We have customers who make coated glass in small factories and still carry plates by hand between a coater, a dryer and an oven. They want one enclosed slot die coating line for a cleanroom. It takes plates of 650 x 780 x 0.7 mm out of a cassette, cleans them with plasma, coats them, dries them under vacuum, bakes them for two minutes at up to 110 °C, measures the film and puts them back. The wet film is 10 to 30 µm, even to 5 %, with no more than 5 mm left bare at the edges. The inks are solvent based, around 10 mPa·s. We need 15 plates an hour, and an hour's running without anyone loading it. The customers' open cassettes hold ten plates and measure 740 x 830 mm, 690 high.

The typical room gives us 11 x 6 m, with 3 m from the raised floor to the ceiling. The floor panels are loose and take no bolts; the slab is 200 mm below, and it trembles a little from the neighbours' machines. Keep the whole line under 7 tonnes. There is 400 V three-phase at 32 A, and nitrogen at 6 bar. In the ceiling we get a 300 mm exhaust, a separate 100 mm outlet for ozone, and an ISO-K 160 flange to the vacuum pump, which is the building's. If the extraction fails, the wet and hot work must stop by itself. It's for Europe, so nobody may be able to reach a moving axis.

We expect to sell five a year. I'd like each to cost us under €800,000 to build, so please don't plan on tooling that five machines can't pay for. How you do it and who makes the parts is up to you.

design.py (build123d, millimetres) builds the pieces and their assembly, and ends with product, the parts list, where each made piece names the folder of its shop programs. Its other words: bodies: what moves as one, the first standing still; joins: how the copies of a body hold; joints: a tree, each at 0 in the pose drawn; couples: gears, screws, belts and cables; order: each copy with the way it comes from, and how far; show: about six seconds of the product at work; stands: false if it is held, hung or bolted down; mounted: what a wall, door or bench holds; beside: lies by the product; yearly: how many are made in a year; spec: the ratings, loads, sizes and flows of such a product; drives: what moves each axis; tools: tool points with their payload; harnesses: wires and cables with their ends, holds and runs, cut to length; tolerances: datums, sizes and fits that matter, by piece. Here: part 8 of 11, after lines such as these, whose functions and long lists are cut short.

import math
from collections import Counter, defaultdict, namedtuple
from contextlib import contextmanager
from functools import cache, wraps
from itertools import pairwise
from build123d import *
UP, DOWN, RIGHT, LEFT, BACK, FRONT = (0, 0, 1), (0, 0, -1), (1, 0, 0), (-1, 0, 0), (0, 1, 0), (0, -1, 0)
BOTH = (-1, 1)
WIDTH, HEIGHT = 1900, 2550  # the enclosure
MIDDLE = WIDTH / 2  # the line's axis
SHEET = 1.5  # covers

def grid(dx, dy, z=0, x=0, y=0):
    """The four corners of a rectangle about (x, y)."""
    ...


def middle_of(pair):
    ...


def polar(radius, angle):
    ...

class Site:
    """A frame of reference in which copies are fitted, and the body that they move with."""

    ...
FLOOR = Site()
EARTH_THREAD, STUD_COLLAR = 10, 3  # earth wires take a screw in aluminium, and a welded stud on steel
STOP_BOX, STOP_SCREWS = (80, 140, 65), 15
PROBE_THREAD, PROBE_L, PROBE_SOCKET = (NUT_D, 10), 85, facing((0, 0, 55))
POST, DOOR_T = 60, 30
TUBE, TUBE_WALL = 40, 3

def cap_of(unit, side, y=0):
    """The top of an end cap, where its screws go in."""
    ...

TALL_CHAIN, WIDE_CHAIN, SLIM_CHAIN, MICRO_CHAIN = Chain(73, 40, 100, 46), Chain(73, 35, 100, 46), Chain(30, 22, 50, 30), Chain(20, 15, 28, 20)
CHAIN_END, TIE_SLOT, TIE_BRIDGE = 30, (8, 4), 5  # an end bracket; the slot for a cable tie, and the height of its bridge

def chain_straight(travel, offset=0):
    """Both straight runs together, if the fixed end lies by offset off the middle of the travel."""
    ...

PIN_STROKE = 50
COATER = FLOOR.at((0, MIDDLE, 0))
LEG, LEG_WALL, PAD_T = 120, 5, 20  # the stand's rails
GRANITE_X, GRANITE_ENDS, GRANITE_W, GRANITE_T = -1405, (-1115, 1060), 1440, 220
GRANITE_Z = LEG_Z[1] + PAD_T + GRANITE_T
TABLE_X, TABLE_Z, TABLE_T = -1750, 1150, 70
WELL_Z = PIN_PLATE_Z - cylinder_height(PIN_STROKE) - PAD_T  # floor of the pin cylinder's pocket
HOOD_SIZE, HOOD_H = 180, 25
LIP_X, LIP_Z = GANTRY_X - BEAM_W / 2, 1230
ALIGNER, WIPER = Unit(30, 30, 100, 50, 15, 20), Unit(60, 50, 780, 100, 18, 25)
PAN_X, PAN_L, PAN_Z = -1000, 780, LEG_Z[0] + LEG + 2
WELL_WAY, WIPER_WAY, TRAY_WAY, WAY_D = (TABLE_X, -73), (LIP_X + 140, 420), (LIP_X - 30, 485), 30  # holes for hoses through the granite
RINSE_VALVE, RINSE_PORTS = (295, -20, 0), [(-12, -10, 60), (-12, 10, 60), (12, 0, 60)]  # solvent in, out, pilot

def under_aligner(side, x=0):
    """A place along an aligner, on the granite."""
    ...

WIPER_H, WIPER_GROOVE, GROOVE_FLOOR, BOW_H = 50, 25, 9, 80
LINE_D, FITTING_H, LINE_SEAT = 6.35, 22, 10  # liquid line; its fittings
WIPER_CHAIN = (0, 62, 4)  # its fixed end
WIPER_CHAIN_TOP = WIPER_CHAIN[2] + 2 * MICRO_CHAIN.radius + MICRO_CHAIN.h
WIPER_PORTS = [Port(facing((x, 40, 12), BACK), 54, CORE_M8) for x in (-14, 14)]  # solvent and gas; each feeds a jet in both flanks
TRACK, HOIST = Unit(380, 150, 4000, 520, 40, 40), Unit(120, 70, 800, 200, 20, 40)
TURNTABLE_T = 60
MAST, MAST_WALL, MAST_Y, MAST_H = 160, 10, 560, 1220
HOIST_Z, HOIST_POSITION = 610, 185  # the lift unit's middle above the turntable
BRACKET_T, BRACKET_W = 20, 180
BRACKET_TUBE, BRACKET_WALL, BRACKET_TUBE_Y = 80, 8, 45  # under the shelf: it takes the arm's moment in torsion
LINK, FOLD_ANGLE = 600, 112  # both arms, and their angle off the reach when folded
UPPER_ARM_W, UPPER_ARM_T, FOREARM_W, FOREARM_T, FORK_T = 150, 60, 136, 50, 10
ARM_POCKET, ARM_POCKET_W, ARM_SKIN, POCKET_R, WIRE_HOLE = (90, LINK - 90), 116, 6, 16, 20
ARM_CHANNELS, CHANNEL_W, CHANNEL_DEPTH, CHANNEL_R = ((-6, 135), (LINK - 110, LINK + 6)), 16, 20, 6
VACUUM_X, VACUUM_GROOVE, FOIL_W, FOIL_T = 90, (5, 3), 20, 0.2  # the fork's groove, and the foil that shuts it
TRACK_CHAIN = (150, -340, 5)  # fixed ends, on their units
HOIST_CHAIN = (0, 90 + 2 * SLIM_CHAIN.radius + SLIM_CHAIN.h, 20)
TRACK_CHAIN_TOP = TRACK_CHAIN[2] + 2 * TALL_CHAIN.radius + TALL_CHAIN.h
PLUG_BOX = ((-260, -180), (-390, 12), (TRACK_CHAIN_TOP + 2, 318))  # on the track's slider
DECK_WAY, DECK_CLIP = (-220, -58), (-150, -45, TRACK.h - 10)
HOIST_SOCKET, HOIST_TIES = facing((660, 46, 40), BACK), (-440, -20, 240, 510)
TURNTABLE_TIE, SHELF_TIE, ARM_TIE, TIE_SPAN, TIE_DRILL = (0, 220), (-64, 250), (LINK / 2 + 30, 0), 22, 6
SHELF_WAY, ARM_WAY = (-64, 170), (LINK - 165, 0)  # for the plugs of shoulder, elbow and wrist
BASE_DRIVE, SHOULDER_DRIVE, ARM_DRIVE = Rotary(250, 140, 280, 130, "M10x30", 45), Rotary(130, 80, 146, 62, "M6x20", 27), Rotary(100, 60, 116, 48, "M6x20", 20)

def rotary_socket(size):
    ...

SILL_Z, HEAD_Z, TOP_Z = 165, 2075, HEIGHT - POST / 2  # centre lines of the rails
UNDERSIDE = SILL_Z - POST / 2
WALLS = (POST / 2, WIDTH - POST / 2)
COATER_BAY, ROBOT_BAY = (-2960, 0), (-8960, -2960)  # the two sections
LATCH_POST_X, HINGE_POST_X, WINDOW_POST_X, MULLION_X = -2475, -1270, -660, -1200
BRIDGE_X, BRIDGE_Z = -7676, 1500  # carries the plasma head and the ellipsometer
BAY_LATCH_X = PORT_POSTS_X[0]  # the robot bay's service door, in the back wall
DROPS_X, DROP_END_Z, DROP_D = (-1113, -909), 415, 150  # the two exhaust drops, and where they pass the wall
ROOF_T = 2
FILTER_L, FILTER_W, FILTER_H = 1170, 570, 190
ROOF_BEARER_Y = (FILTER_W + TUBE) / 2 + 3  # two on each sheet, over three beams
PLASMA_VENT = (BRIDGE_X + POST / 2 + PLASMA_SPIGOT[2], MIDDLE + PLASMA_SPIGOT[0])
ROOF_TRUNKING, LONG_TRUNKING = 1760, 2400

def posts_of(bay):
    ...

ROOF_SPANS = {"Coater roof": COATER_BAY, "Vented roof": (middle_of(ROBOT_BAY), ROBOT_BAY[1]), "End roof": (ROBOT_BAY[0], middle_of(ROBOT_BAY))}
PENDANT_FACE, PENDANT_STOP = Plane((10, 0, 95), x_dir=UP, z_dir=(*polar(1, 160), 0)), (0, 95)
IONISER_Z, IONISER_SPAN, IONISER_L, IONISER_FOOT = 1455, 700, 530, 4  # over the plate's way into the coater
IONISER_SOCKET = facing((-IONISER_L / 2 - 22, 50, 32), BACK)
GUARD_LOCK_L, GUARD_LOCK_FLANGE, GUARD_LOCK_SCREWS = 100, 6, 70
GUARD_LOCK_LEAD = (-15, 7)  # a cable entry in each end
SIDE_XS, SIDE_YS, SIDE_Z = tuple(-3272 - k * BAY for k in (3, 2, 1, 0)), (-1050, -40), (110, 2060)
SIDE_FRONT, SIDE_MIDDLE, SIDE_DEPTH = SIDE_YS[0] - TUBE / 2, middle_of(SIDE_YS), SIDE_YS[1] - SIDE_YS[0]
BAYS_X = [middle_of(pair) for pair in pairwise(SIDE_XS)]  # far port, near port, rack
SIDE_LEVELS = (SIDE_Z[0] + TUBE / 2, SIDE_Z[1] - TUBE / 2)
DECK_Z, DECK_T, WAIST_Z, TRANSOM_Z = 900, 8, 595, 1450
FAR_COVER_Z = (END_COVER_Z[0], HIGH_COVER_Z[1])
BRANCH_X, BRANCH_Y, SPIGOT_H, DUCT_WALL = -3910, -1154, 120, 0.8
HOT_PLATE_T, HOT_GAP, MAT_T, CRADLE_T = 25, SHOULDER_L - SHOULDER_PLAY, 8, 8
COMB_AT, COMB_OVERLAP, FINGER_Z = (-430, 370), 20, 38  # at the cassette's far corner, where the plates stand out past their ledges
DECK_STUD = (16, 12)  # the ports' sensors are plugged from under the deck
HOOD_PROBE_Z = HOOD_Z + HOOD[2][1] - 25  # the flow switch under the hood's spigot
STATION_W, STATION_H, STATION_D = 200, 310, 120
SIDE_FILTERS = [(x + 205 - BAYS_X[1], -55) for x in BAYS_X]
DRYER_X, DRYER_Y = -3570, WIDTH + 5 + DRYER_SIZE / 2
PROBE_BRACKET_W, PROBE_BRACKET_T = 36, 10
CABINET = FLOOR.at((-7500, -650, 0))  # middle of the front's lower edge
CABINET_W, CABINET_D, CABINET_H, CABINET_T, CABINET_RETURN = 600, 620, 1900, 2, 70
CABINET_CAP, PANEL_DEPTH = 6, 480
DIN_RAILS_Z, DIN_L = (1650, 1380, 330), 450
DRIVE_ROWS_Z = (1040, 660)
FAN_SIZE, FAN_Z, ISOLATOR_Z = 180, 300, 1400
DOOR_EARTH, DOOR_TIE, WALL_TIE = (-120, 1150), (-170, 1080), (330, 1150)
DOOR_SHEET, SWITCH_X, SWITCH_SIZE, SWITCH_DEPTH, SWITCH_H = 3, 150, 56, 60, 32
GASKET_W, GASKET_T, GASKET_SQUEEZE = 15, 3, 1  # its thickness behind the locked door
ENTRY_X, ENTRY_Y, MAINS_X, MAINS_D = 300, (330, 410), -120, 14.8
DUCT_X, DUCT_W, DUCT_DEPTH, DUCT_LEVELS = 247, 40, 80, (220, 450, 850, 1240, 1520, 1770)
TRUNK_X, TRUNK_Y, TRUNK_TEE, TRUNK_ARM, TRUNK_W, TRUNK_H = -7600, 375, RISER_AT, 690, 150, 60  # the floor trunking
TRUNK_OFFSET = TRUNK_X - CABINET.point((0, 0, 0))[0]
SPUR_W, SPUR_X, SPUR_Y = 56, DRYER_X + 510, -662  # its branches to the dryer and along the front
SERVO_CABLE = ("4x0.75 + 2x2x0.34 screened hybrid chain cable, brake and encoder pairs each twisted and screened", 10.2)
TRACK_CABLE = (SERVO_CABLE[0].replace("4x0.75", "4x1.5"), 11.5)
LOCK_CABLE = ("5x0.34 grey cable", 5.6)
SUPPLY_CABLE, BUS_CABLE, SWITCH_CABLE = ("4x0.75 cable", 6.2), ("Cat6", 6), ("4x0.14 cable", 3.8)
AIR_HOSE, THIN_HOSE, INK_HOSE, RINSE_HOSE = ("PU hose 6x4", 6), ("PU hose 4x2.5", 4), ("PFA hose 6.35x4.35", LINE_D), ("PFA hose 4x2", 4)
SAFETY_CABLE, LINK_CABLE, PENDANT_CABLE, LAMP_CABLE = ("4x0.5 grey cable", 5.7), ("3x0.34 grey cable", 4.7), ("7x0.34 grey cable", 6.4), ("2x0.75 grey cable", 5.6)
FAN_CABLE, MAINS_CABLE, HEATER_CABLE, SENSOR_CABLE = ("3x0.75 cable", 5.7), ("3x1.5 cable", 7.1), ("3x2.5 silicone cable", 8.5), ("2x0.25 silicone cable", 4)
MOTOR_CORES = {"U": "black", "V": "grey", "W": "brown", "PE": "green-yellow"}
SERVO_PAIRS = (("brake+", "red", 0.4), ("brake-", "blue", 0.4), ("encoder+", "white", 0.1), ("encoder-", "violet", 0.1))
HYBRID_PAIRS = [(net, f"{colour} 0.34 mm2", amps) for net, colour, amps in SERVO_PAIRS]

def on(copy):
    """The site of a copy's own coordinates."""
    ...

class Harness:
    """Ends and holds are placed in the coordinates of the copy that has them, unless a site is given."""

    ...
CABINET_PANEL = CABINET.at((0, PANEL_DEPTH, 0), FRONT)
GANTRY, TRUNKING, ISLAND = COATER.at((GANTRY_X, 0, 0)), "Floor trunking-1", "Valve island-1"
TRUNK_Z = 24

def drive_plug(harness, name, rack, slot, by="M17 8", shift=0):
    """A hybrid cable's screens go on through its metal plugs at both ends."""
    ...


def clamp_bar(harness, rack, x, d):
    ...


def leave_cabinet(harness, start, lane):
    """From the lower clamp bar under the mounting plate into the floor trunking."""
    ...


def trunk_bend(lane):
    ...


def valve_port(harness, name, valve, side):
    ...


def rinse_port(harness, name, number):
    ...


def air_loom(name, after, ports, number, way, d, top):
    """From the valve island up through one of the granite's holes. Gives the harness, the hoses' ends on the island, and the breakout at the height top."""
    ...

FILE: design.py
def cylinder_ends(harness, start, copy, stroke, suffix=""):
    """From a breakout to both ports and the switches of a guided cylinder."""
    ends = [harness.end(name + suffix, copy, "fitting", (0, -39, z), FRONT) for name, z in (("raise", 24), ("lower", 44 + stroke))]
    return [harness.run(FLOOR, start, end) for end in (*ends, harness.end("switches" + suffix, copy, "lead", (24, -43, 34), FRONT))]


def cylinder_lines(harness, starts, ends):
    for kind, start, end, amps in zip((AIR_HOSE, AIR_HOSE, SWITCH_CABLE), starts, ends, (0, 0, 0.05)):
        harness.cable(kind, start, end, amps)


def pipe_table():
    site, foot = on("Short cylinder case-1"), WELL_Z + PAD_T
    harness, starts, way = air_loom("Table", "Well plate-1", ((1, -1), (1, 1), (2, -1)), 7, WELL_WAY, 15, WELL_Z - 10)
    cylinder_lines(harness, (*starts[:2], "input"), cylinder_ends(harness, way, "Short cylinder case-1", PIN_STROKE))
    z = TABLE_Z - TABLE_T - HOOD_H / 2 - foot
    hood = harness.end("hood", "Line fitting-1", "fitting", (0, 0, FITTING_H), UP)
    harness.cable(AIR_HOSE, starts[2], harness.run(site, way, (-15, -70, GRANITE_Z - foot), harness.base("top", "Granite base-1", (-15, -125, GRANITE_Z + 3 - foot), FRONT, site), (0, -175, z - 40), hood))
    for number, side in enumerate(BOTH, 1):
        x, y = under_aligner(side)
        harness, starts, way = air_loom(f"Aligner {number}", f"Aligner body-{number}", [(2 + number, end) for end in BOTH], 4 * number, (x + GRANITE_X, y), 13.6, GRANITE_Z)
        for start, name, kind, by, x in zip((*starts, "input"), ("advance", "retract", "switches"), (AIR_HOSE, AIR_HOSE, SWITCH_CABLE), ("fitting", "fitting", "lead"), (-55, 55, 0)):
            harness.cable(kind, start, harness.run(FLOOR, way, harness.end(name, f"Aligner body-{number}", by, (x, 0, 0), DOWN)))


def pipe_wiper():
    """Both of the cylinder's ports are in its back cap; solvent and gas go on through the chain to the block."""
    harness, starts, way = air_loom("Wiper", "Wiper body-1", [(5, -1), (5, 1), (6, 1)], 11, WIPER_WAY, 14.8, GRANITE_Z + 20)
    starts.insert(2, rinse_port(harness, "rinse valve", 1))
    harness.run(on(ISLAND), starts[2], (RINSE_VALVE[0] - 40, -60, 170), (0, -40, 170), "gather")
    site, (x, y), over = on("Wiper body-1"), (-WIPER_WAY[1], WIPER_WAY[0] - LIP_X), 70
    cap, (_, lane, shelf), d = cap_of(WIPER, -1)[0], WIPER_CHAIN, 2 * THIN_HOSE[1]
    for start, name, kind, by, z in zip((*starts[:2], "input"), ("advance", "retract", "switches"), (AIR_HOSE, AIR_HOSE, SWITCH_CABLE), ("fitting", "fitting", "lead"), (14, 30, 46)):
        harness.cable(kind, start, harness.run(site, way, (x, y, over), (cap, 90 - z / 2, over), (cap, 90 - z / 2, z), harness.end(name, "Wiper body-1", by, (cap, WIPER.w / 2, z), BACK)))
    fixed = harness.run(site, way, (x + 20, y - 10, over), (x + 130, lane + 25, over - 10), harness.base("top", "Granite base-1", (x + 270, lane, 2 + d / 2), RIGHT, site),
                        harness.tie("shelf", "Wiper body-1", (-15, lane, shelf + d / 2), RIGHT))
    z = WIPER_CHAIN_TOP - d / 2
    moving = harness.in_chain(fixed, harness.tie("driver", "Wiper slider-1", (-15, lane, z), RIGHT), chain_straight(WIPER.stroke) + 30 + math.pi * (WIPER_CHAIN_TOP - shelf - d) / 2)
    for start, name, kind, port in zip(starts[2:], ("solvent", "gas"), (RINSE_HOSE, THIN_HOSE), WIPER_PORTS):
        top, nipple = WIPER.h + WIPER.deck + BOW_H + port.plane.origin.Z, harness.plug(name, "Wiper block-1", "fitting", port.plane)
        harness.cable(kind, start, harness.run(on("Wiper slider-1"), moving, (-45, lane, z), (-45, lane, z + 45), (port.plane.origin.X, 105, top - 25), (port.plane.origin.X, 90, top), nipple))


ROBOT_AXES = {"lift": 4.4, "shoulder": 1.6, "elbow": 0.9, "wrist": 0.9}  # rated currents


def wire_track():
    """Six servo cables and the fork's vacuum hose, through the track's chain to the turning drive and the plug box."""
    harness, lane, d, (x, y, floor) = Harness("Track", "Base drive case-1"), 48, 31, TRACK_CHAIN
    bar, upper = clamp_bar(harness, 2, 0, d), clamp_bar(harness, 1, 170, TRACK_CABLE[1])
    axes = {"track": 8, "turn": 4.4, **ROBOT_AXES}
    for slot, axis in enumerate(axes):
        plug = drive_plug(harness, f"{axis} drive", *((2, slot) if slot else (1, 5)))
        harness.run(FLOOR, plug, *(() if slot else (upper,)), bar)
    outlet = harness.breakout("outlet", COATER, (TRUNK_X + 140, y, TRUNK_Z), RIGHT)
    harness.in_duct(TRUNKING, COATER, leave_cabinet(harness, bar, lane), (TRUNK_X + lane, y, TRUNK_Z), outlet)
    pan = harness.run(COATER, valve_port(harness, "ejector", 2, 1), (PAN_X - 280, 430, 480), harness.base("pan", "Tank pan-1", (PAN_X - PAN_L / 2 - 2, 420, PAN_Z + 25), DOWN, COATER))
    harness.in_duct(TRUNKING, COATER, pan, (PAN_X - PAN_L / 2 - 2, 420, 200), (TRUNK_TEE - 200, TRUNK_Y - lane - 8, 100), (TRUNK_TEE - 200, TRUNK_Y - lane - 8, TRUNK_Z), trunk_bend(lane), (TRUNK_X + lane, y, TRUNK_Z), outlet)
    fixed = harness.run(FLOOR, outlet, *[harness.tie(f"trough {5 - k}", "Track body-1", (x - 20 - k * 570, y, floor + d / 2), RIGHT) for k in range(4, -1, -1)], cover="ties")
    z = TRACK_CHAIN_TOP - d / 2
    moving = harness.in_chain(fixed, harness.tie("driver", "Track slider-1", (x - 20, y, z), RIGHT), chain_straight(TRACK.stroke) + 40 + math.pi * (TRACK_CHAIN_TOP - floor - d) / 2)
    sockets = iter([(PLUG_BOX[0][1], y + 36 * i, middle_of(PLUG_BOX[2]) + 18 * j) for j in BOTH for i in (-1, 0, 1)])
    for axis, amps in axes.items():
        if axis == "turn":
            harness.run(on("Track slider-1"), moving, (0, y, z), harness.plug(axis, "Base drive case-1", "M17 8", rotary_socket(BASE_DRIVE)))
        else:
            harness.run(FLOOR, moving, harness.end(axis, "Track slider-1", "M17 8", next(sockets), RIGHT, keyed="coded inserts"))
        harness.motor(TRACK_CABLE if axis == "track" else SERVO_CABLE, f"{axis} drive", axis, amps, HYBRID_PAIRS)
    harness.cable(THIN_HOSE, "ejector", harness.run(FLOOR, moving, harness.end("vacuum", "Track slider-1", "fitting", next(sockets), RIGHT)))


def wire_robot():
    """Loose fine wires from the plug box through the hollow shafts and the lift's chain to four drives; vacuum to the fork.
    Each axis has its own 630 V hybrid plugs. The loom is tied with every joint at mid travel, so it twists half the swing each way."""
    harness, slider, (x, y), under = Harness("Robot", "@fork"), on("Track slider-1"), DECK_WAY, PLUG_BOX[2][0]
    deck = harness.breakout("deck", slider, DECK_CLIP, RIGHT, by="Track slider-1")
    for name, by, dx, dy in (*((f"{axis} plug", "M17 8", u, v) for axis, (u, v, _) in zip(ROBOT_AXES, grid(28, 56))), ("vacuum", "fitting", 20, 0)):
        harness.run(slider, harness.end(name, "Track slider-1", by, (x + dx, y + dy, under), DOWN, keyed="coded inserts"), (x + dx, y + dy, TRACK.h - 14), deck)
    turntable = harness.tie("turntable", "Turntable-1", (*TURNTABLE_TIE, TURNTABLE_T + 6), BACK)
    top = TRACK.h + TRACK.deck + BASE_DRIVE.h + TURNTABLE_T
    harness.run(slider, deck, (-50, -10, TRACK.h - 35), (0, 0, TRACK.h), (0, 0, top), (0, 60, top + 45), turntable)
    guide, z = HOIST_CHAIN[1], HOIST_CHAIN[2]
    foot, fixed = (harness.tie(name, "Hoist body-1", (x, guide - 5, z), RIGHT) for name, x in zip(("guide foot", "guide"), HOIST_TIES))
    outside = [harness.tie(f"mast {k + 1}", "Hoist body-1", (x, guide + 5, z), RIGHT) for k, x in enumerate(HOIST_TIES)]
    site, low = on("Hoist body-1"), 15 - HOIST_Z
    fork = harness.run(site, turntable, (8 - HOIST_Z, 0, 200), (low, guide, 170), harness.breakout("corner", site, (low, guide, 90), DOWN), cover="braid")
    motor = HOIST_SOCKET.origin
    harness.run(site, fork, (low, guide + 8, z), *outside, (motor.X, guide + 5, motor.Z), harness.plug("lift", "Hoist body-1", "M17 8", HOIST_SOCKET), cover="braid")
    harness.run(site, fork, (low, guide - 8, z), foot, fixed, cover="braid")
    across = 2 * SLIM_CHAIN.radius + SLIM_CHAIN.h
    moving = harness.in_chain(fixed, harness.tie("driver", "Hoist slider-1", (-20, guide - across + 5, z), RIGHT), chain_straight(HOIST.stroke) + 40 + math.pi * (across - 10) / 2)
    site, z = on("Bracket shelf-1"), -BRACKET_T - 5
    side = (across - guide - 5, MAST_Y - MAST / 2 - HOIST_CHAIN[2], -185)
    last = harness.run(site, moving, side, (side[0] - 15, 350, side[2]), harness.base("under", "Bracket shelf-1", (SHELF_TIE[0], SHELF_TIE[1] + 45, z - 2), FRONT),
                       harness.tie("shelf", "Bracket shelf-1", (*SHELF_TIE, z), FRONT), cover="braid")
    plug = harness.plug("shoulder", "Shoulder drive case-1", "M17 8", rotary_socket(SHOULDER_DRIVE), fitted_in_place=True)
    height = rotary_socket(SHOULDER_DRIVE).origin.Z
    harness.run(site, last, (*SHELF_WAY, z - 5), (*SHELF_WAY, height), (0, SHELF_WAY[1], height), plug, cover="braid")
    below = [site.point(p) for p in ((SHELF_TIE[0], BRACKET_TUBE_Y, z - 15), (-25, 10, z - 30), (0, 0, z))]
    for number, (name, axis, t, d) in enumerate((("Upper arm", "elbow", UPPER_ARM_T, 9.5), ("Forearm", "wrist", FOREARM_T, 7.5)), 1):
        site, z = on(f"{name}-1"), t - ARM_SKIN - d / 2
        via = [site.point(p) for p in ((-2, 0, 0), (2, 0, t - CHANNEL_DEPTH + 8), (40, 0, t - 3), (130, 0, z - 2))]
        last = harness.run(FLOOR, last, *below, *via, harness.tie(name.lower(), f"{name}-1", (*ARM_TIE, z), RIGHT))
        plug = harness.plug(axis, f"Arm drive case-{number}", "M17 8", rotary_socket(ARM_DRIVE), fitted_in_place=True)
        harness.run(site, last, (*ARM_WAY, z - 10), (*ARM_WAY, t + rotary_socket(ARM_DRIVE).origin.Z), plug, cover="braid")
        below = [site.point(p) for p in ((LINK - 110, 0, 10), (LINK - 40, 0, 5), (LINK - 3, 0, 10), (LINK + 2, 0, t))]
    via = [on("Fork-1").point(p) for p in ((0, 0, FORK_T), (VACUUM_X / 2, 0, FORK_T + 40))]
    harness.cable(THIN_HOSE, "vacuum", harness.run(FLOOR, last, *below, *via, harness.end("fork", "Fork-1", "fitting", (VACUUM_X, 0, FORK_T), UP)))
    harness.early("driver", "elbow")
    for axis, amps in ROBOT_AXES.items():
        plug, size = f"{axis} plug", "AWG18" if axis == "lift" else "AWG22"
        cores = [(net, f"{size} {colour}", amps * (net != "PE")) for net, colour in MOTOR_CORES.items()] + [(net, f"AWG22 {colour}", load) for net, colour, load in SERVO_PAIRS[:2]]
        harness.wires += [[net if net == "PE" else f"{axis} {net}", f"{plug}.{pin}", f"{axis}.{pin}", f"{wire} PTFE flex 600 V", load] for pin, (net, wire, load) in enumerate(cores, 1)]
        pair = [[f"{axis} {net}", str(pin), str(pin), colour, load] for pin, (net, colour, load) in enumerate(SERVO_PAIRS[2:], len(cores) + 1)]
        harness.cables.append({"kind": "2x0.14 screened robot cable", "d": 2.8, "from": plug, "to": axis, "cores": pair})


def wire_cabinet():
    """Mains by the terminals and the door's main switch to the breakers; from them contactors, drives, fan and the 24 V supply."""
    harness, duct, depth = Harness("Cabinet", "Moving hinge leaf-2"), "Wiring duct-1", 40
    nodes = {level: harness.breakout(f"duct {level}", CABINET_PANEL, (-DUCT_X, level - 50, depth), BACK) for level in DUCT_LEVELS[2:]}
    harness.in_duct(duct, CABINET_PANEL, *nodes.values())
    rows = (("feed", "Breakers-1", -88, 42.5, 18), ("branches", "Breakers-1", 20, -42.5, 9), ("contactors in", "Contactors-1", -45, 42.5, 9), ("contactors out", "Contactors-1", 0, -42.5, 9),
            ("coils", "Contactors-1", -48, -42.5, 6), ("supply in", "Power supply-1", 5, 62.5, 7), ("supply out", "Power supply-1", -28, -62.5, 7), ("controller", "Controller-1", -95, -50, 4),
            ("fuses out", "Power supply-1", 22, -62.5, 6),
            ("rack 1", "Servo drives-1", -175, -100, 7), ("rack 2", "Servo drives-2", -175, 100, 7), ("terminals", "Terminals-1", -150, 30, 8), ("field", "Terminals-1", 0, 30, 8))
    for name, copy, x, edge, pitch in rows:
        harness.end(name, copy, "ferrule", (x, edge, 22), (0, math.copysign(1, edge), 0), row=RIGHT, pitch=pitch)
        x, _, z = Vector(harness.ends[name]["at"]) - CABINET.place.position
        level = min((level for level in DUCT_LEVELS if (level - z) * edge > 0), key=lambda level: abs(level - z))
        slot = 25 * round(x / 25)
        harness.in_duct(duct, CABINET_PANEL, name, (slot, level, 30), (-DUCT_X, level, depth), nodes[max(level, min(nodes))])

    entry = harness.breakout("entry", on("Entry plate-1"), (MAINS_X, 0, 4), DOWN, by="Entry plate-1")
    feed, strip = "mains", "strip"
    harness.ends |= {feed: {"by": "open", "at": on("Entry plate-1").point((MAINS_X, 0, 120)), "out": DOWN}, strip: {"by": "strip", "at": on("Entry plate-1").point((MAINS_X, 0, -46)), "along": DOWN}}
    harness.run(FLOOR, feed, entry, strip)
    harness.in_duct(duct, CABINET_PANEL, strip, (-125, DUCT_LEVELS[-1] + 50, depth), (-125, DUCT_LEVELS[-1], depth), (-DUCT_X, DUCT_LEVELS[-1], depth), nodes[DUCT_LEVELS[-1]])

    wall, inside = CABINET_T - CABINET_W / 2 + 8, PANEL_DEPTH + GASKET_T
    jamb = harness.base("wall", "Cabinet body-1", (wall, *WALL_TIE[::-1]), FRONT, CABINET_PANEL)
    level = DUCT_LEVELS[3]
    harness.dress(CABINET_PANEL, nodes[level], (-DUCT_X, level, 60), (-200, level, 60), (-200, level + 55, 60), (-245, level + 55, 150), (wall, level + 30, WALL_TIE[0]), jamb)
    door = harness.run(CABINET_PANEL, jamb, (-250, 900, 390), harness.base("door", "Cabinet door-1", (*DOOR_TIE, inside - 8), BACK, CABINET_PANEL), cover="spiral")
    riser = harness.dress(CABINET_PANEL, door, harness.base("door high", "Cabinet door-1", (DOOR_TIE[0], 1270, inside - 7), BACK, CABINET_PANEL), cover="spiral")
    for name, side in zip(("switch in", "switch out"), BOTH):
        y = ISOLATOR_Z + side * 80
        harness.dress(CABINET_PANEL, riser, (-170, y, inside - 5), harness.base(f"{name} base", "Cabinet door-1", (40, y, inside - 5), RIGHT, CABINET_PANEL), (SWITCH_X, y, inside - 37),
                      harness.end(name, "Main switch-1", "ferrule", (0, side * (SWITCH_SIZE / 2 - 0.2), -40), (0, side, 0), row=RIGHT, pitch=14))
    harness.dress(CABINET_PANEL, door, (-170, DOOR_EARTH[1], inside - 7), harness.end("door earth", "Earth stud-1", "ring M6", (*DOOR_EARTH, inside - STUD_COLLAR), LEFT, CABINET_PANEL, DOWN))
    harness.dress(CABINET_PANEL, door, (-170, 1115, inside - 8), (-60, 1115, inside - 4), *[harness.base(f"door {z}", "Cabinet door-1", (-60, z, inside - 2.5), FRONT, CABINET_PANEL) for z in (950, 700)],
                harness.end("fan", "Filter fan-1", "ferrule", (-60, FAN_SIZE / 2 - 0.2, -30), BACK, row=RIGHT, pitch=6))
    level = DUCT_LEVELS[-1]
    roof = harness.in_duct(duct, CABINET_PANEL, nodes[level], (-DUCT_X, level, 60), (175, level, 60), (175, level + 122, 60), harness.base("roof", "Cabinet cap-1", (175, CABINET_H - CABINET_CAP - 2, 150), UP, CABINET_PANEL))
    harness.dress(CABINET_PANEL, roof, (175, level + 122, 200), (50, level + 122, 300), harness.base("lintel", "Cabinet cap-1", (50, level + 122, 380), UP, CABINET_PANEL),
                  (50, level + 108, PANEL_DEPTH - DOOR_SHEET - 13), harness.end("door switch", "Cabinet switch-1", "lead", (-45, 0, 16), LEFT))

    phases = {"L1": "brown", "L2": "black", "L3": "grey"}
    cores = {**phases, "N": "blue", "PE": "green-yellow"}
    harness.cables.append({"kind": "5x6 cable", "d": MAINS_D, "from": feed, "to": strip, "cores": [[net, str(pin), str(pin), colour, 18 * (net in phases)] for pin, (net, colour) in enumerate(cores.items(), 1)]})
    wires = [(net, f"strip.{pin}", f"terminals.{pin}", f"6 mm2 {colour}", 18 * (net in phases)) for pin, (net, colour) in enumerate(cores.items(), 1)]
    for pin, net in enumerate(phases, 1):
        wires += [(net, f"terminals.{pin + 5}", f"switch in.{pin}", "6 mm2 black flex", 18), (f"1{net}", f"switch out.{pin}", f"feed.{pin}", "6 mm2 black flex", 18),
                  (f"2{net}", f"branches.{pin}", f"contactors in.{pin}", "2.5 mm2 black", 9), *[(f"3{net}", f"contactors out.{pin}", f"rack {rack}.{pin}", "2.5 mm2 black", 4.5) for rack in (1, 2)]]
    for rack in (1, 2):
        wires += [("2N", "branches.4", f"rack {rack}.4", "2.5 mm2 blue", 4.5), ("PE", f"terminals.{9 + rack}", f"rack {rack}.5", "2.5 mm2 green-yellow", 0),
                  ("+24V drives", "fuses out.5", f"rack {rack}.6", "1.5 mm2 red", 2), ("0V", "supply out.1", f"rack {rack}.7", "1.5 mm2 white", 2),
                  *[(f"STO{channel}", f"controller.{4 + channel}", f"rack {rack}.{7 + channel}", "0.5 mm2 orange", 0.1) for channel in (1, 2)]]
    wires += [("N", "terminals.9", "feed.4", "6 mm2 blue", 6), ("PE", "terminals.12", "door earth.1", "6 mm2 green-yellow flex", 0), ("PE", "terminals.13", "supply in.3", "1.5 mm2 green-yellow", 0),
              ("4L", "branches.5", "supply in.1", "1.5 mm2 black", 2), ("4N", "branches.6", "supply in.2", "1.5 mm2 blue", 2),
              ("5L", "branches.7", "fan.1", "0.75 mm2 black flex", 0.1), ("5N", "branches.8", "fan.2", "0.75 mm2 blue flex", 0.1),
              ("0V", "supply out.2", "controller.2", "1.5 mm2 white", 6),
              ("K1", "controller.3", "coils.1", "0.5 mm2 orange", 0.2), ("K2", "controller.4", "coils.2", "0.5 mm2 orange", 0.2), ("0V", "controller.7", "coils.3", "0.5 mm2 white", 0.6),
              ("K3", "controller.13", "coils.4", "0.5 mm2 orange", 0.2),  # the heater relay
              ("door test", "controller.8", "door switch.1", "0.5 mm2 orange", 0.05), ("door shut", "controller.9", "door switch.2", "0.5 mm2 orange", 0.05)]
    for k, (circuit, size, amps) in enumerate((("fans", 1.5, 4.8), ("plasma", 1.5, 6.5), ("sockets", 1.5, 1), ("heater", 4, 11))):
        live, neutral = f"branches.{9 + 2 * k}", f"branches.{10 + 2 * k}"
        if circuit == "heater":
            wires.append(("6L", live, "contactors in.4", f"{size} mm2 black", amps))
            live = "contactors out.4"
        wires += [(f"{circuit} L", live, f"field.{1 + 2 * k}", f"{size} mm2 black", amps), (f"{circuit} N", neutral, f"field.{2 + 2 * k}", f"{size} mm2 blue", amps)]
    for channel, (group, pin, amps) in enumerate((("logic", 1, 2), ("island", 10, 1.5), ("pump", 11, 1.7), ("gap sensors", 12, 0.2)), 1):
        wires.append((f"+24V {group}", f"fuses out.{channel}", f"controller.{pin}", "0.75 mm2 red", amps))
    wires += [("+24V", "fuses out.6", "field.9", "2.5 mm2 red", 9.5), ("0V", "supply out.3", "field.10", "2.5 mm2 white", 9.5)]
    harness.wires += [[net, start, end, f"{size} 600 V", amps] for net, start, end, size, amps in wires]  # 24 V shares the duct with mains


def wire_drive_bus():
    """The field bus, from the controller through both racks of drives to the field modules."""
    source, first = ("Controller-1", "RJ45", (144, 0, 90), UP), [(189, DIN_RAILS_Z[1], 170), (280, 1200, 130)]
    for rack, z in enumerate(DRIVE_ROWS_Z, 1):
        harness = Harness(f"Drive bus {rack}", "Servo drives-2")
        start, end = harness.end("out", *source, row=BACK), harness.end("in", f"Servo drives-{rack}", "RJ45", (208, 60, 130), RIGHT, row=BACK)
        harness.cable(BUS_CABLE, start, harness.run(CABINET_PANEL, start, *first, (280, z + 60, 130), end))
        source, first = (f"Servo drives-{rack}", "RJ45", (208, -60, 130), RIGHT), [(280, z - 60, 130)]
    harness = Harness("Module bus", "Servo drives-2")
    start = harness.end("out", *source, row=BACK)
    harness.cable(BUS_CABLE, start, harness.run(CABINET_PANEL, start, *first, (260, DIN_RAILS_Z[2] + 40, 160), field_plug(harness, "in", "RJ45", 195, 1)))


# ---------------------------------------------------------------- wiring of enclosure, side module, dryer and operator station

FRONT_RUN, BACK_RUN = MIDDLE + SPUR_Y, MIDDLE + TRUNK_Y
JOINT_X = posts_of(COATER_BAY)[0]
ROOF_Z = HEIGHT + ROOF_T
ROOF_RUN = (WALLS[0], ROOF_Z + 22)  # in the roof's trunking
CONDUIT_RUN = (WALLS[0], ROOF_Z + 10)  # between two lengths of it
LOW_VOLTS = ("+24V", "0V")


def mains(circuit):
    return f"{circuit} L", f"{circuit} N", "PE"


def io_link(device):
    return *LOW_VOLTS, f"{device} link"


def channels(device):
    """Two contacts, each between a test output and a safe input."""
    return [f"{device} {channel} {end}" for channel in "AB" for end in ("test", "in")]


def field_plug(harness, name, by, x, side):
    return harness.end(name, "Terminals-1", by, (x, side * 9, 48), UP, row=RIGHT, keyed="coding pins", fitted_in_place=True)


def field_loom(name, after, lane, *plugs):
    """A harness from plugs on the cabinet's terminals. Gives it, and its breakout in the floor trunking."""
    harness = Harness(name, after)
    mouth = harness.breakout("mouth", CABINET, (TRUNK_OFFSET + lane, PANEL_DEPTH - 60, TRUNK_H - 15), BACK)
    for plug in plugs:
        harness.run(FLOOR, field_plug(harness, *plug), mouth, cover="ties")
    return harness, mouth


def along_front(harness, start, x, z, *via):
    """In the floor trunking along the front as far as x, and on from there."""
    lane = harness.holds[start]["at"][0]
    return harness.in_duct(TRUNKING, FLOOR, start, (lane, FRONT_RUN, z), (x, FRONT_RUN, z), *via)


def out_at_front(harness, start, x, z, *via):
    FLOOR.hole(TRUNKING, (x, FRONT_RUN - SPUR_W / 2, z), BACK, 32, 2)
    return along_front(harness, start, x, z, *via)


def wire_stop_box(harness, number, *via, **words):
    gland = harness.end(f"stop {number}", f"Stop box-{number}", "lead", (0, STOP_BOX[1] / 2 + 22, 30), BACK)
    harness.cores(SAFETY_CABLE, "signals", harness.run(FLOOR, *via, gland, **words), channels(gland))


def wire_signal_tower(harness, number, base, start, out):
    lead = harness.end(f"tower {number}", base, "lead", Vector(out) * 12 + Vector(0, 0, 15), out)
    harness.cores(LINK_CABLE, "signals", harness.run(FLOOR, start, lead), io_link(lead), 0.25)


def over_roof(harness, name, start, x, d, end):
    """Across the coater's roof, with a tie base on each bearer."""
    lands = [("Coater roof-1", MIDDLE - ROOF_BEARER_Y - 200, 0), ("Coater roof bearer-1", MIDDLE - ROOF_BEARER_Y, TUBE), ("Coater roof-1", MIDDLE, 0),
             ("Coater roof bearer-2", MIDDLE + ROOF_BEARER_Y, TUBE), ("Coater roof-1", MIDDLE + ROOF_BEARER_Y + 200, 0), ("Coater roof-1", end, 0)]
    return harness.run(FLOOR, start, *[harness.base(f"{name} {k}", copy, (x, y, ROOF_Z + z + d / 2), BACK, FLOOR) for k, (copy, y, z) in enumerate(lands, 1)])

def wire_outside():
    """By a conduit and the upright trunking to both stop boxes, and over the roof to signal tower, key box and pendant."""
    harness, mouth = field_loom("Outside", "Pendant-1", -30, ("signals", "pluggable 3.81 18", -104, -1))
    x, y, z, duct, roof = JOINT_X + 280, -22, HEAD_Z + 10, "Long trunking-2", "Coater roof-1"
    outlet = out_at_front(harness, mouth, x, 20, harness.breakout("outlet", FLOOR, (x, FRONT_RUN - 60, 20), FRONT))
    foot = harness.run(FLOOR, outlet, (x - 50, 30, 20), (JOINT_X + 70, y, 40), harness.breakout("foot", FLOOR, (JOINT_X, y, UNDERSIDE), UP), cover="conduit 23")
    head, top = (harness.breakout(name, FLOOR, (JOINT_X, y, height), way) for name, height, way in (("head", z, RIGHT), ("top", HEIGHT - 10, UP)))
    harness.in_duct(duct, FLOOR, foot, head, top)
    rail = harness.run(FLOOR, head, harness.base("front", "Coater head rail-1", (JOINT_X + 110, -3, z), RIGHT, FLOOR))
    wire_stop_box(harness, 1, harness.clip("front", rail, 40, ("Coater head rail-1", (LATCH_POST_X, -3, z)), ("Latch post-1", (LATCH_POST_X, -3, 1480))))
    over, y = harness.run(FLOOR, top, (JOINT_X, 0, ROOF_Z + 50), harness.base("over", roof, (JOINT_X + 25, 130, ROOF_Z + 3), BACK, FLOOR)), WIDTH + 3
    post = harness.run(FLOOR, over_roof(harness, "over", over, JOINT_X + 25, 6, WIDTH - 70), (JOINT_X, y + 15, ROOF_Z + 15),
                       harness.base("back", "Joint post right-1", (JOINT_X, y, HEIGHT - 70), DOWN, FLOOR))
    wire_stop_box(harness, 2, harness.clip("back", post, 40, ("Joint post right-1", (JOINT_X, y, z)), ("Coater head rail-2", (LATCH_POST_X, y, z)), ("Latch post-2", (LATCH_POST_X, y, 1560))))

    x, duct, edge = -205, "Roof trunking-1", (3.2, 6)
    tee = harness.in_duct(duct, FLOOR, top, (JOINT_X, -22, ROOF_Z + 40), (JOINT_X + 130, *ROOF_RUN), harness.breakout("tee", FLOOR, (x, *ROOF_RUN), BACK))
    across = harness.run(FLOOR, tee, harness.base("across", roof, (x, 150, ROOF_Z + 2.4), BACK, FLOOR))
    wire_signal_tower(harness, 1, "Tower base-1", over_roof(harness, "across", across, x, 4.8, WIDTH - 130), LEFT)
    corner = harness.in_duct(duct, FLOOR, tee, (25, *ROOF_RUN), (*edge, HEIGHT - 40), harness.base("corner", "Corner post right-1", (*edge, HEIGHT - 70), DOWN, FLOOR))
    key = harness.run(FLOOR, harness.clip("corner", corner, 40, ("Corner post right-1", (*edge, 1420))), harness.end("key box", "Key box-1", "lead", (33, 50, 12), BACK))
    nets = (*io_link("pendant"), *channels("pendant stop"))
    harness.cores(PENDANT_CABLE, "signals", key, nets, 0.4)

    harness, face = Harness("Pendant", "Pendant-1"), Site(on("Pendant-1").place * PENDANT_FACE.location)
    ends = harness.end("key box", "Key box-1", "M12 8", (25, -50, 28), FRONT), harness.end("pendant", "Pendant-1", "lead", (0, -125, -20), FRONT, face)
    harness.run(FLOOR, ends[0], (-5, -28, 380), (95, -20, 380), ends[1])
    harness.cores(("7x0.34 black cable", PENDANT_CABLE[1]), *ends, nets, 0.4)


def wire_guard_lock(harness, number, start, end, plug="signals"):
    lead = harness.end(f"lock {number}", f"Guard lock-{number}", "lead", (end * GUARD_LOCK_L / 2, *GUARD_LOCK_LEAD), (end, 0, 0))
    harness.cores(LOCK_CABLE, plug, harness.run(FLOOR, start, lead), (*LOW_VOLTS, f"{lead} A", f"{lead} B", f"{lead} release"), 0.25)
    return start


def wire_flow_switch(harness, number, *via):
    plug = harness.plug(f"flow {number}", f"Flow switch-{number}", "M12 4", PROBE_SOCKET, keyed="length", fitted_in_place=True)
    harness.cores(LINK_CABLE, "signals", harness.run(FLOOR, *via, plug), (*LOW_VOLTS, plug), 0.05)


def wire_inside():
    """Up a joint post and along the head rails to the five locks of the coater's doors, to two lamps and to the ioniser."""
    harness, mouth = field_loom("Inside", "Guard lock-5", -10, ("signals", "Micro-Fit 2x10", -48, -1), ("doors", "Micro-Fit 2x6", -20, -1))
    y, z, post, rail, lintel = POST + 9, HEAD_Z + 22, "Joint post left-1", "Coater head rail-1", "Door lintel-1"
    foot = out_at_front(harness, mouth, JOINT_X, 38, (JOINT_X, y, 38), harness.base("post", post, (JOINT_X, y, 220), UP, FLOOR))
    fork = harness.clip("post", foot, 0, (post, (JOINT_X, y, z - 110)), cover="ties")

    def down_post(number, start, end):
        x, y, low = on(f"Guard lock-{number}").point((end * (GUARD_LOCK_L / 2 + 80), GUARD_LOCK_LEAD[0], LOCK_CABLE[1] / 2))
        top = harness.run(FLOOR, start, harness.base(f"door {number}", f"Latch post-{number}", (x, y, z - 110), DOWN, FLOOR))
        wire_guard_lock(harness, number, harness.clip(f"door {number}", top, 0, (f"Latch post-{number}", (x, y, low))), end, "doors")
        return start

    def lamp(number, beam, start):
        site = on(f"Lamp-{number}")
        base, lead = harness.base(f"beam {number}", f"Cross rail-{beam}", (0, 760, 2.7), FRONT, site), harness.end(f"lamp {number}", f"Lamp-{number}", "lead", (0, 565, 26), BACK)
        harness.cores(LAMP_CABLE, "signals", harness.run(site, start, (0, MIDDLE - y, 250), base, lead), ("light", "0V"), 0.85)
        return start

    x = -POST - 7
    last = down_post(1, harness.clip("latch", fork, 110, (post, (JOINT_X, y, z)), (rail, (LATCH_POST_X - 70, y, z)), cover="ties"), -1)
    last = lamp(1, 3, harness.clip("front", last, 0, (rail, (middle_of(COATER_BAY) - 90, y, z)), cover="ties"))
    last = harness.clip("corner", last, 105, (rail, (x, y - 2, z)), (lintel, (x, 172, z)), cover="ties")
    jamb = on("Guard lock-5").point((-GUARD_LOCK_L / 2 - 80, GUARD_LOCK_LEAD[0], LOCK_CABLE[1] / 2))
    top = harness.run(FLOOR, last, harness.base("jamb", "Near jamb-1", (*jamb[:2], z - 130), DOWN, FLOOR))
    wire_guard_lock(harness, 5, harness.clip("jamb", top, 0, ("Near jamb-1", jamb)), -1)
    for number in (4, 3):
        last = wire_guard_lock(harness, number, harness.clip(f"lintel {number}", last, 0, (lintel, (x + 1, on(f"Guard lock-{number}").point((GUARD_LOCK_L / 2 + 140, 0, 0))[1], z))), 1)
    y = WIDTH - POST - 3
    down_post(2, harness.clip("back", last, 110, (lintel, (x + 4, y, z)), ("Coater head rail-2", (LATCH_POST_X + 110, y, z))), 1)
    y, x = POST + 2.8, middle_of(ROOF_SPANS["Vented roof"]) + 90
    lamp(2, 7, harness.clip("bay", fork, 110, (post, (JOINT_X, y, z)), ("Bay head rail-1", (x, y, z))))
    x, near, z = JOINT_X + POST / 2 - 2.8, MIDDLE - IONISER_SPAN / 2, HEIGHT - POST - 2.8
    last = harness.clip("ioniser", fork, 140, (post, (JOINT_X, y, z)), ("Cross rail-2", (x, near, z)), ("Ioniser hanger-1", (x, near, IONISER_Z + 420)))
    bar = harness.run(FLOOR, last, (x, near + 50, IONISER_Z + 300), harness.plug("ioniser", "Ioniser-1", "M12 4", IONISER_SOCKET))
    harness.cores(LAMP_CABLE, "doors", bar, ("ioniser", "0V"), 0.4)


def wire_bay_door():
    """From the floor trunking to the foot of the bay's latch post: up its inner side to the lock and one stop, and under the sill to the other."""
    harness, mouth = field_loom("Bay door", "Stop box-4", -20, ("signals", "Micro-Fit 2x7", 3, -1))
    lane, x, post, r = TRUNK_X - 20, BAY_LATCH_X - STOP_SCREWS, "Latch post-3", SAFETY_CABLE[1] / 2
    inner, side = WIDTH - POST, BAY_LATCH_X - POST / 2 - r
    FLOOR.hole(TRUNKING, (x, BACK_RUN + TRUNK_W / 2, 20), FRONT, 32, 2)
    outlet = harness.in_duct(TRUNKING, FLOOR, mouth, (lane, BACK_RUN, 20), (x, BACK_RUN, 20), harness.breakout("outlet", FLOOR, (x, BACK_RUN + TRUNK_W / 2 + 20, 20), BACK))
    foot = harness.run(FLOOR, outlet, harness.breakout("foot", FLOOR, (x, inner - 90, 20), BACK), cover="conduit 16")
    low = harness.run(FLOOR, foot, harness.base("inner", post, (x, inner - 2 * r, 240), UP, FLOOR))
    fork = wire_guard_lock(harness, 6, harness.clip("inner", low, 0, (post, (x, inner - 2 * r, 760))), -1)
    beside = harness.run(FLOOR, fork, (side - 4, inner - 2 * r, 830), harness.base("beside", post, (side, inner + 10, 920), UP, FLOOR))
    wire_stop_box(harness, 3, harness.clip("beside", beside, 0, (post, (side, inner + 10, 1060))), (side, inner - 15, 1160))
    low = harness.run(FLOOR, foot, (x, WIDTH + r, 30), harness.base("outer", post, (x, WIDTH + r, 240), UP, FLOOR))
    wire_stop_box(harness, 4, harness.clip("outer", low, 0, (post, (x, WIDTH + r, 1120))))


def wire_drop_switches():
    """From the floor trunking up the bracket to the flow switches of both drops."""
    harness, mouth = field_loom("Exhaust", "Flow switch-3", 0, ("signals", "Micro-Fit 2x3", -130, 1))
    x, y = middle_of(DROPS_X), POST + PROBE_BRACKET_T + LINK_CABLE[1]
    base = out_at_front(harness, mouth, x, 38, (x, y, 38), harness.base("bracket", "Probe bracket-1", (x, y, SILL_Z), UP, FLOOR))
    for number in (2, 3):
        wire_flow_switch(harness, number, base, on(f"Flow switch-{number}").point((0, -60, 140)))


def wire_roof_filters():
    """Mains through the cabinet's top to the fan controller, and from there a cable to each filter."""
    harness, far, near = Harness("Fan supply", "Fan controller-1"), "Long trunking-1", "Roof trunking-2"
    x, d, (low, high), entry = 100, MAINS_CABLE[1], DUCT_LEVELS[1::4], on("Entry plate-1")
    entry.hole("Entry plate-1", (x, 0, 8), DOWN, d, 8)
    plug, grommet = field_plug(harness, "mains", "pluggable 5.08 3", 175, 1), harness.breakout("entry", entry, (x, 0, 4), UP, by="Entry plate-1")
    harness.in_duct("Wiring duct-1", CABINET_PANEL, plug, (175, DIN_RAILS_Z[2] + 9, 115), (175, low - 60, 115), (175, low - 45, 50), (175, low, 50), (DUCT_X, low, 50), (DUCT_X, high, 50), (x, high, 50),
                    (x, high + 45, 50), (x, high + 95, PANEL_DEPTH - middle_of(ENTRY_Y)), grommet)
    x = entry.point((x, 0, 0))[0]
    wall = harness.run(FLOOR, grommet, *[harness.base(role, f"Bay {role} rail-1", (x, -d / 2, z), UP, FLOOR) for role, z in (("head", HEAD_Z), ("top", TOP_Z))])
    lead = harness.end("controller", "Fan controller-1", "lead", (195, 0, 46), RIGHT)
    harness.cores(MAINS_CABLE, plug, harness.in_duct(far, FLOOR, wall, (x, -d / 2, ROOF_Z + 8), (x, WALLS[0] + 10, ROOF_Z + 44), lead), mains("fans"), 4)

    harness = Harness("Roof filters", "Fan controller-1")
    last = source = harness.end("controller", "Fan controller-1", "lead", (195, 0, 22), RIGHT)
    stops = ((5, far, -7650), (6, far, -6350), (3, near, -4650), (4, near, -3875), (1, "Roof trunking-1", -1555), (2, "Roof trunking-1", -380))  # filter, duct and slot
    for number, duct, x in stops:
        roof, z = next(f"{name}-1" for name, (a, b) in ROOF_SPANS.items() if a < x < b), ROOF_Z + FAN_CABLE[1] / 2
        if number == 1:
            gap = harness.in_duct(near, FLOOR, last, harness.base("gap", "Vented roof-1", (-3790, *CONDUIT_RUN), RIGHT, FLOOR))
            last = harness.clip("gap", gap, 100, ("Vented roof-1", (COATER_BAY[0], *CONDUIT_RUN)), (roof, (-ROOF_TRUNKING - 50, *CONDUIT_RUN)), cover="conduit 16")
        base = harness.base(f"roof {number}", roof, (x, 150, z), BACK, FLOOR)
        if number == 2:
            harness.in_duct(duct, FLOOR, last, (x, *ROOF_RUN), (x, 70, ROOF_RUN[1]), base)
        else:
            last = harness.in_duct(duct, FLOOR, last, harness.breakout(f"tee {number}", FLOOR, (x, *ROOF_RUN), BACK))
            harness.run(FLOOR, last, base)
        inlet = harness.end(f"filter {number}", f"Roof filter-{number}", "C13", (x, MIDDLE - FILTER_W / 2, ROOF_Z + 75), FRONT, FLOOR, RIGHT)
        harness.cores(FAN_CABLE, source, harness.run(FLOOR, harness.clip(f"roof {number}", base, 0, (roof, (x, 420, z))), inlet), mains(inlet), 0.65)


def meter_port(harness, name, x, y):
    return harness.end(name, "Flow meters-1", "fitting", (x, y, -45), DOWN)


def to_meters(harness, name, x, y, d, *via):
    """A hose in the floor trunking to the far port's bay, and under it to a port of the flow meters."""
    lane = SIDE_XS[0] + (TUBE + d) / 2
    rail = harness.base("meter rail", "Side cross rail-1", (lane, -520, SIDE_LEVELS[0] + y / 10), FRONT, FLOOR)
    harness.in_duct(TRUNKING, FLOOR, *via, (BAYS_X[0], FRONT_RUN, 12), (BAYS_X[0], 200, 12), (BAYS_X[0] - 150, -120, 60), (lane + 40, -380, SIDE_LEVELS[0] + y / 10), rail)
    return harness.run(FLOOR, harness.clip("meter rail", rail, 0, ("Side cross rail-1", (lane, -700, SIDE_LEVELS[0] + y / 10))), meter_port(harness, name, x, y))


def wire_bridge():
    """Mains, control and metered nitrogen to the plasma head, and its flow switch; supply and network to the ellipsometer."""
    harness, mouth = field_loom("Bridge", "@meter cover", -55, ("mains", "pluggable 5.08 3", -110, 1), ("supply", "pluggable 3.81 2", 62, 1), ("network", "RJ45", 95, 1),
                                ("signals", "Micro-Fit 2x4", 77, 1))
    x, y, z, post = TRUNK_X - 55, POST + 8.7, BRIDGE_Z - POST / 2 - 8.7, "Window post-3"
    FLOOR.hole(TRUNKING, (x, y, TRUNK_H), DOWN, 25, 2)
    tee = harness.in_duct(TRUNKING, FLOOR, mouth, (x, y - 80, 15), (x, y, 15), harness.breakout("tee", FLOOR, (x, y, 45), UP))
    gas = to_meters(harness, "meter", -45, 110, AIR_HOSE[1], tee, (x, y, 12), (x, FRONT_RUN, 12))
    foot = harness.run(FLOOR, tee, harness.base("post", post, (x, y, 240), UP, FLOOR))
    fork = harness.clip("post", foot, 100, (post, (x, y, z)), ("Cross rail-5", (x, 330, z)), cover="ties")
    power, inlet = (harness.run(FLOOR, fork, harness.end(name, "Plasma head-1", by, (-370, y, 55), LEFT)) for name, by, y in (("plasma", "M12 power 3", -80), ("gas", "fitting", -130)))
    control = harness.run(FLOOR, fork, harness.end("control", "Plasma head-1", "M12 5", (-370, -105, 90), LEFT))
    top = BRIDGE_Z + (POST + LINK_CABLE[1]) / 2
    beam = harness.run(FLOOR, fork, (BRIDGE_X + POST / 2 + 12, 410, BRIDGE_Z), harness.base("beam", "Cross rail-5", (BRIDGE_X + 20, 500, top), BACK, FLOOR))
    wire_flow_switch(harness, 4, harness.clip("beam", beam, 0, ("Cross rail-5", (BRIDGE_X + 20, PLASMA_VENT[1] + 155, top))))
    harness.early("flow 4")
    barrel = on("Ellipsometer-1").at((0, -200, 36), (*polar(1, 25), 0), UP)
    fork = harness.run(FLOOR, fork, harness.base("flank", "Cross rail-5", (BRIDGE_X - POST / 2 + 5, 450, BRIDGE_Z - POST / 2 - 5.8), BACK, FLOOR), cover="ties")
    supply, network = (harness.run(FLOOR, fork, harness.end(name, "Ellipsometer-1", by, (x, 0, 290), UP, barrel)) for name, by, x in (("head supply", "M12 4", -13), ("head network", "M12 8", 13)))
    harness.cores(MAINS_CABLE, "mains", power, mains("plasma"), 6.5)
    harness.cores(LOCK_CABLE, "signals", control, ("plasma start", "0V", "plasma enable A", "plasma enable B", "plasma ready"), 0.05)
    harness.cores(LAMP_CABLE, "supply", supply, LOW_VOLTS, 2.5)
    harness.cable(BUS_CABLE, "network", network)
    harness.cable(AIR_HOSE, gas, inlet)


def wire_port(number):
    """Under the deck to both light curtains, the mapping comb and the button station."""
    harness, mouth = field_loom(f"Port {number}", f"Button station-{number}", 20 * number - 10, ("signals", "pluggable 3.81 16", 68 * number - 18, -1))
    x, y, z, post, deck = SIDE_XS[number], SIDE_YS[1] - TUBE / 2 - 7.2, DECK_Z - TUBE - 9, f"Side middle post-{2 * number}", f"Port deck-{number}"
    foot = out_at_front(harness, mouth, x, 38, (x, y, 38), harness.base("post", post, (x, y, 200), UP, FLOOR))
    right, site = harness.clip("post", foot, 110, (post, (x, y, z)), (f"Side cross rail-{3 + number}", (x, SIDE_MIDDLE - 160, z)), cover="ties"), on(deck)
    under = harness.run(site, right, (490, -250, -60), harness.base("deck", deck, (370, -260, -7.5), LEFT), cover="ties")
    left = harness.clip("deck", under, 0, *[(deck, site.point((*p, -7.5))) for p in ((150, -260), (-80, -290), (-300, -260))], cover="ties")
    far = harness.clip("comb", left, 60, *[(deck, site.point((*p, -4))) for p in ((COMB_AT[0], -260), (COMB_AT[0], COMB_AT[1] - 130))])
    devices = (("sender", f"Light curtain-{2 * number - 1}", left, LAMP_CABLE, LOW_VOLTS), ("comb", f"Mapping comb-{number}", far, LINK_CABLE, io_link(f"comb {number}")),
               ("receiver", f"Light curtain-{2 * number}", right, SAFETY_CABLE, (*LOW_VOLTS, f"curtain {number} A", f"curtain {number} B")))
    for name, copy, start, kind, nets in devices:
        plug = harness.end(name, copy, "M12 4", (0, 0, -DECK_STUD[1]), DOWN, keyed="length")
        harness.cores(kind, "signals", harness.run(on(copy), start, plug), nets, 0.2)
        harness.early(plug)
    harness.early("deck 2", left)
    gland = harness.breakout("gland", on(f"Conduit gland-{number}"), (0, 0, 3), UP, by=f"Conduit gland-{number}")
    plug = harness.end("station", f"Button station-{number}", "M12 4", (60, -STATION_H / 2, 70), FRONT, keyed="length", fitted_in_place=True)
    harness.cores(LINK_CABLE, "signals", harness.run(FLOOR, left, gland, plug, cover="conduit 10"), io_link(f"station {number}"))


def wire_rack():
    """Mains to the temperature control panel, the side module's stop box, the hood's flow switch, and a hanging bow from the panel to the heater mat."""
    harness, mouth = field_loom("Rack", "Stop box-5", 20, ("mains", "pluggable 5.08 3", -88, 1), ("signals", "Micro-Fit 2x5", 170, -1))
    x, z, rail, post = SIDE_XS[-1] - TUBE / 2 - 7, SIDE_LEVELS[0], "Side cross rail-2", "Side end post-3"
    first = out_at_front(harness, mouth, x - 80, 38, (x - 80, -100, 38), (x, -300, z), harness.base("rail", rail, (x, -350, z), FRONT, FLOOR))
    fork = harness.clip("rail", first, 0, (rail, (x, -680, z)), cover="ties")
    power, link = (harness.run(FLOOR, fork, harness.end(name, "Control bezel-1", by, (180, y, -120), DOWN, row=RIGHT, fitted_in_place=True))
                   for name, by, y in (("power", "pluggable 5.08 3", -110), ("link", "pluggable 3.81 3", -60)))
    harness.cores(HEATER_CABLE, "mains", power, mains("heater"), 11)
    harness.cores(LINK_CABLE, "signals", link, io_link("heater"))
    x, y, way = x + 1.8, SIDE_YS[0], (SIDE_XS[-1] + TUBE / 2 + 5, SIDE_YS[0] + 45, 1090)
    foot = harness.run(FLOOR, fork, harness.base("post", post, (x, y, 300), UP, FLOOR))
    FLOOR.hole("End window-2", way, LEFT, 10, 5)
    fork, z = harness.clip("post", foot, 0, (post, (x, y, 960))), SIDE_Z[1] - TUBE - 2.4
    wire_stop_box(harness, 5, fork, (x, *way[1:]), way)
    top = harness.clip("top", fork, 60, (post, (x + 2.8, y, z)), ("Side long rail-9", (BRANCH_X + 180, y, z)))
    wire_flow_switch(harness, 1, top, (BRANCH_X + 60, y + 130, HOOD_PROBE_Z))

    for name, kind, by, x, nets, amps in (("Heater", HEATER_CABLE, "pluggable 5.08 3", 55, mains("mat"), 11), ("Heater sensor", SENSOR_CABLE, "pluggable 3.81 2", -55, ("Pt100+", "Pt100-"), 0.01)):
        harness = Harness(name, "@control cover")
        lead, plug = harness.end("mat", "Heater mat-1", "lead", (x, -125, -MAT_T), DOWN), harness.end("panel", "Control bezel-1", by, (x, 60, -120), DOWN, row=RIGHT)
        harness.cores(kind, lead, harness.run(on("Heater mat-1"), lead, (x, -110, -560), plug), nets, amps)


def wire_bonds():
    """Earth wires to the enclosure and the side module, and a flexible one on to the hot plate."""
    harness, x, z, front = Harness("Bonds", "Insulator-1"), TRUNK_X - 66, 20, CABINET_PANEL.point((0, 0, 110))[1]
    terminal = harness.end("terminal", "Terminals-1", "ferrule", (-185, 0, 48), UP, row=RIGHT, pitch=8)
    tee = harness.in_duct(TRUNKING, FLOOR, terminal, (x, front, DIN_RAILS_Z[2]), (x, front, z), harness.breakout("tee", FLOOR, (x, FRONT_RUN - 100, z), BACK))
    for pin, (name, copy, seat, way) in enumerate((("enclosure", "Earth screw-1", 0, BACK), ("side module", "Earth stud-3", STUD_COLLAR, FRONT)), 1):
        x, y, _ = on(copy).point((0, 0, seat + 4))
        ring = harness.end(name, copy, "ring M6", on(copy).point((0, 0, seat)), DOWN, FLOOR, way)
        out_at_front(harness, tee, x, z, (x, y, z), ring)
        harness.wires.append(["PE", f"terminal.{pin}", f"{name}.1", "6 mm2 green-yellow"])

    harness, site = Harness("Hot plate earth", "@control cover"), on("Earth screw-2")
    ring, panel = harness.end("plate", "Earth screw-2", "ring M6", (0, 0, 0), BACK, row=UP), harness.end("panel", "Control bezel-1", "ferrule", (0, 90, -120), DOWN)
    harness.run(site, ring, (0, 45, 50), (0, 120, 850), harness.tie("case", "Control bezel-1", (0, -20, -122 - TIE_BRIDGE), BACK), panel)
    harness.early(ring)
    harness.wires.append(["PE", "panel.1", "plate.1", "2.5 mm2 green-yellow silicone flex"])


def wire_side_roof():
    """Up the far corner to the second signal tower and the three side filters."""
    harness, mouth = field_loom("Side roof", "Blue tier-1", 62, ("mains", "pluggable 5.08 9", -50, 1), ("signals", "pluggable 3.81 3", 198, -1))
    wall, y, z, sheet = SIDE_XS[0] - TUBE / 2 - SHEET, SIDE_YS[0] - 5, FAR_COVER_Z[0] + 30, "Far end cover-1"
    x = wall - 10
    first = out_at_front(harness, mouth, x - 30, 38, (x - 30, 100, 38), (x, -80, z), harness.base("low", sheet, (x, -130, z), FRONT, FLOOR))
    corner = harness.clip("low", first, 80, (sheet, (x, y, z)), (sheet, (x, y, 1080)), cover="conduit 16")
    x, y, z = wall - 6.7, SIDE_YS[0] + 50, SIDE_Z[1] + SHEET + 6
    fork = harness.clip("high", harness.run(FLOOR, corner, harness.base("high", sheet, (x, y, 1600), UP, FLOOR), cover="ties"), 0, (sheet, (x, y, 1820)), cover="ties")
    wire_signal_tower(harness, 2, "Blue tier-1", fork, BACK)
    last = harness.run(FLOOR, fork, (x - 10, y, z + 15), harness.base("roof", "Side roof-1", (wall + 120, y, z), RIGHT, FLOOR))
    for number, (x, _) in enumerate(SIDE_FILTERS, 1):
        last = harness.clip(f"roof {number}", last, 0, ("Side roof-1", (BAYS_X[1] + x - 130, y, z + 1 - number)))
        harness.cores(FAN_CABLE, "mains", harness.run(FLOOR, last, harness.end(f"filter {number}", f"Side filter-{number}", "lead", (20, -310, 65), FRONT)), mains("fans"), 0.3)


def dryer_outlet(harness, *via):
    return harness.in_duct(TRUNKING, FLOOR, *via, (SPUR_X, BACK_RUN, TRUNK_Z), harness.breakout("outlet", FLOOR, (SPUR_X, DRYER_Y - 190, TRUNK_Z), BACK))
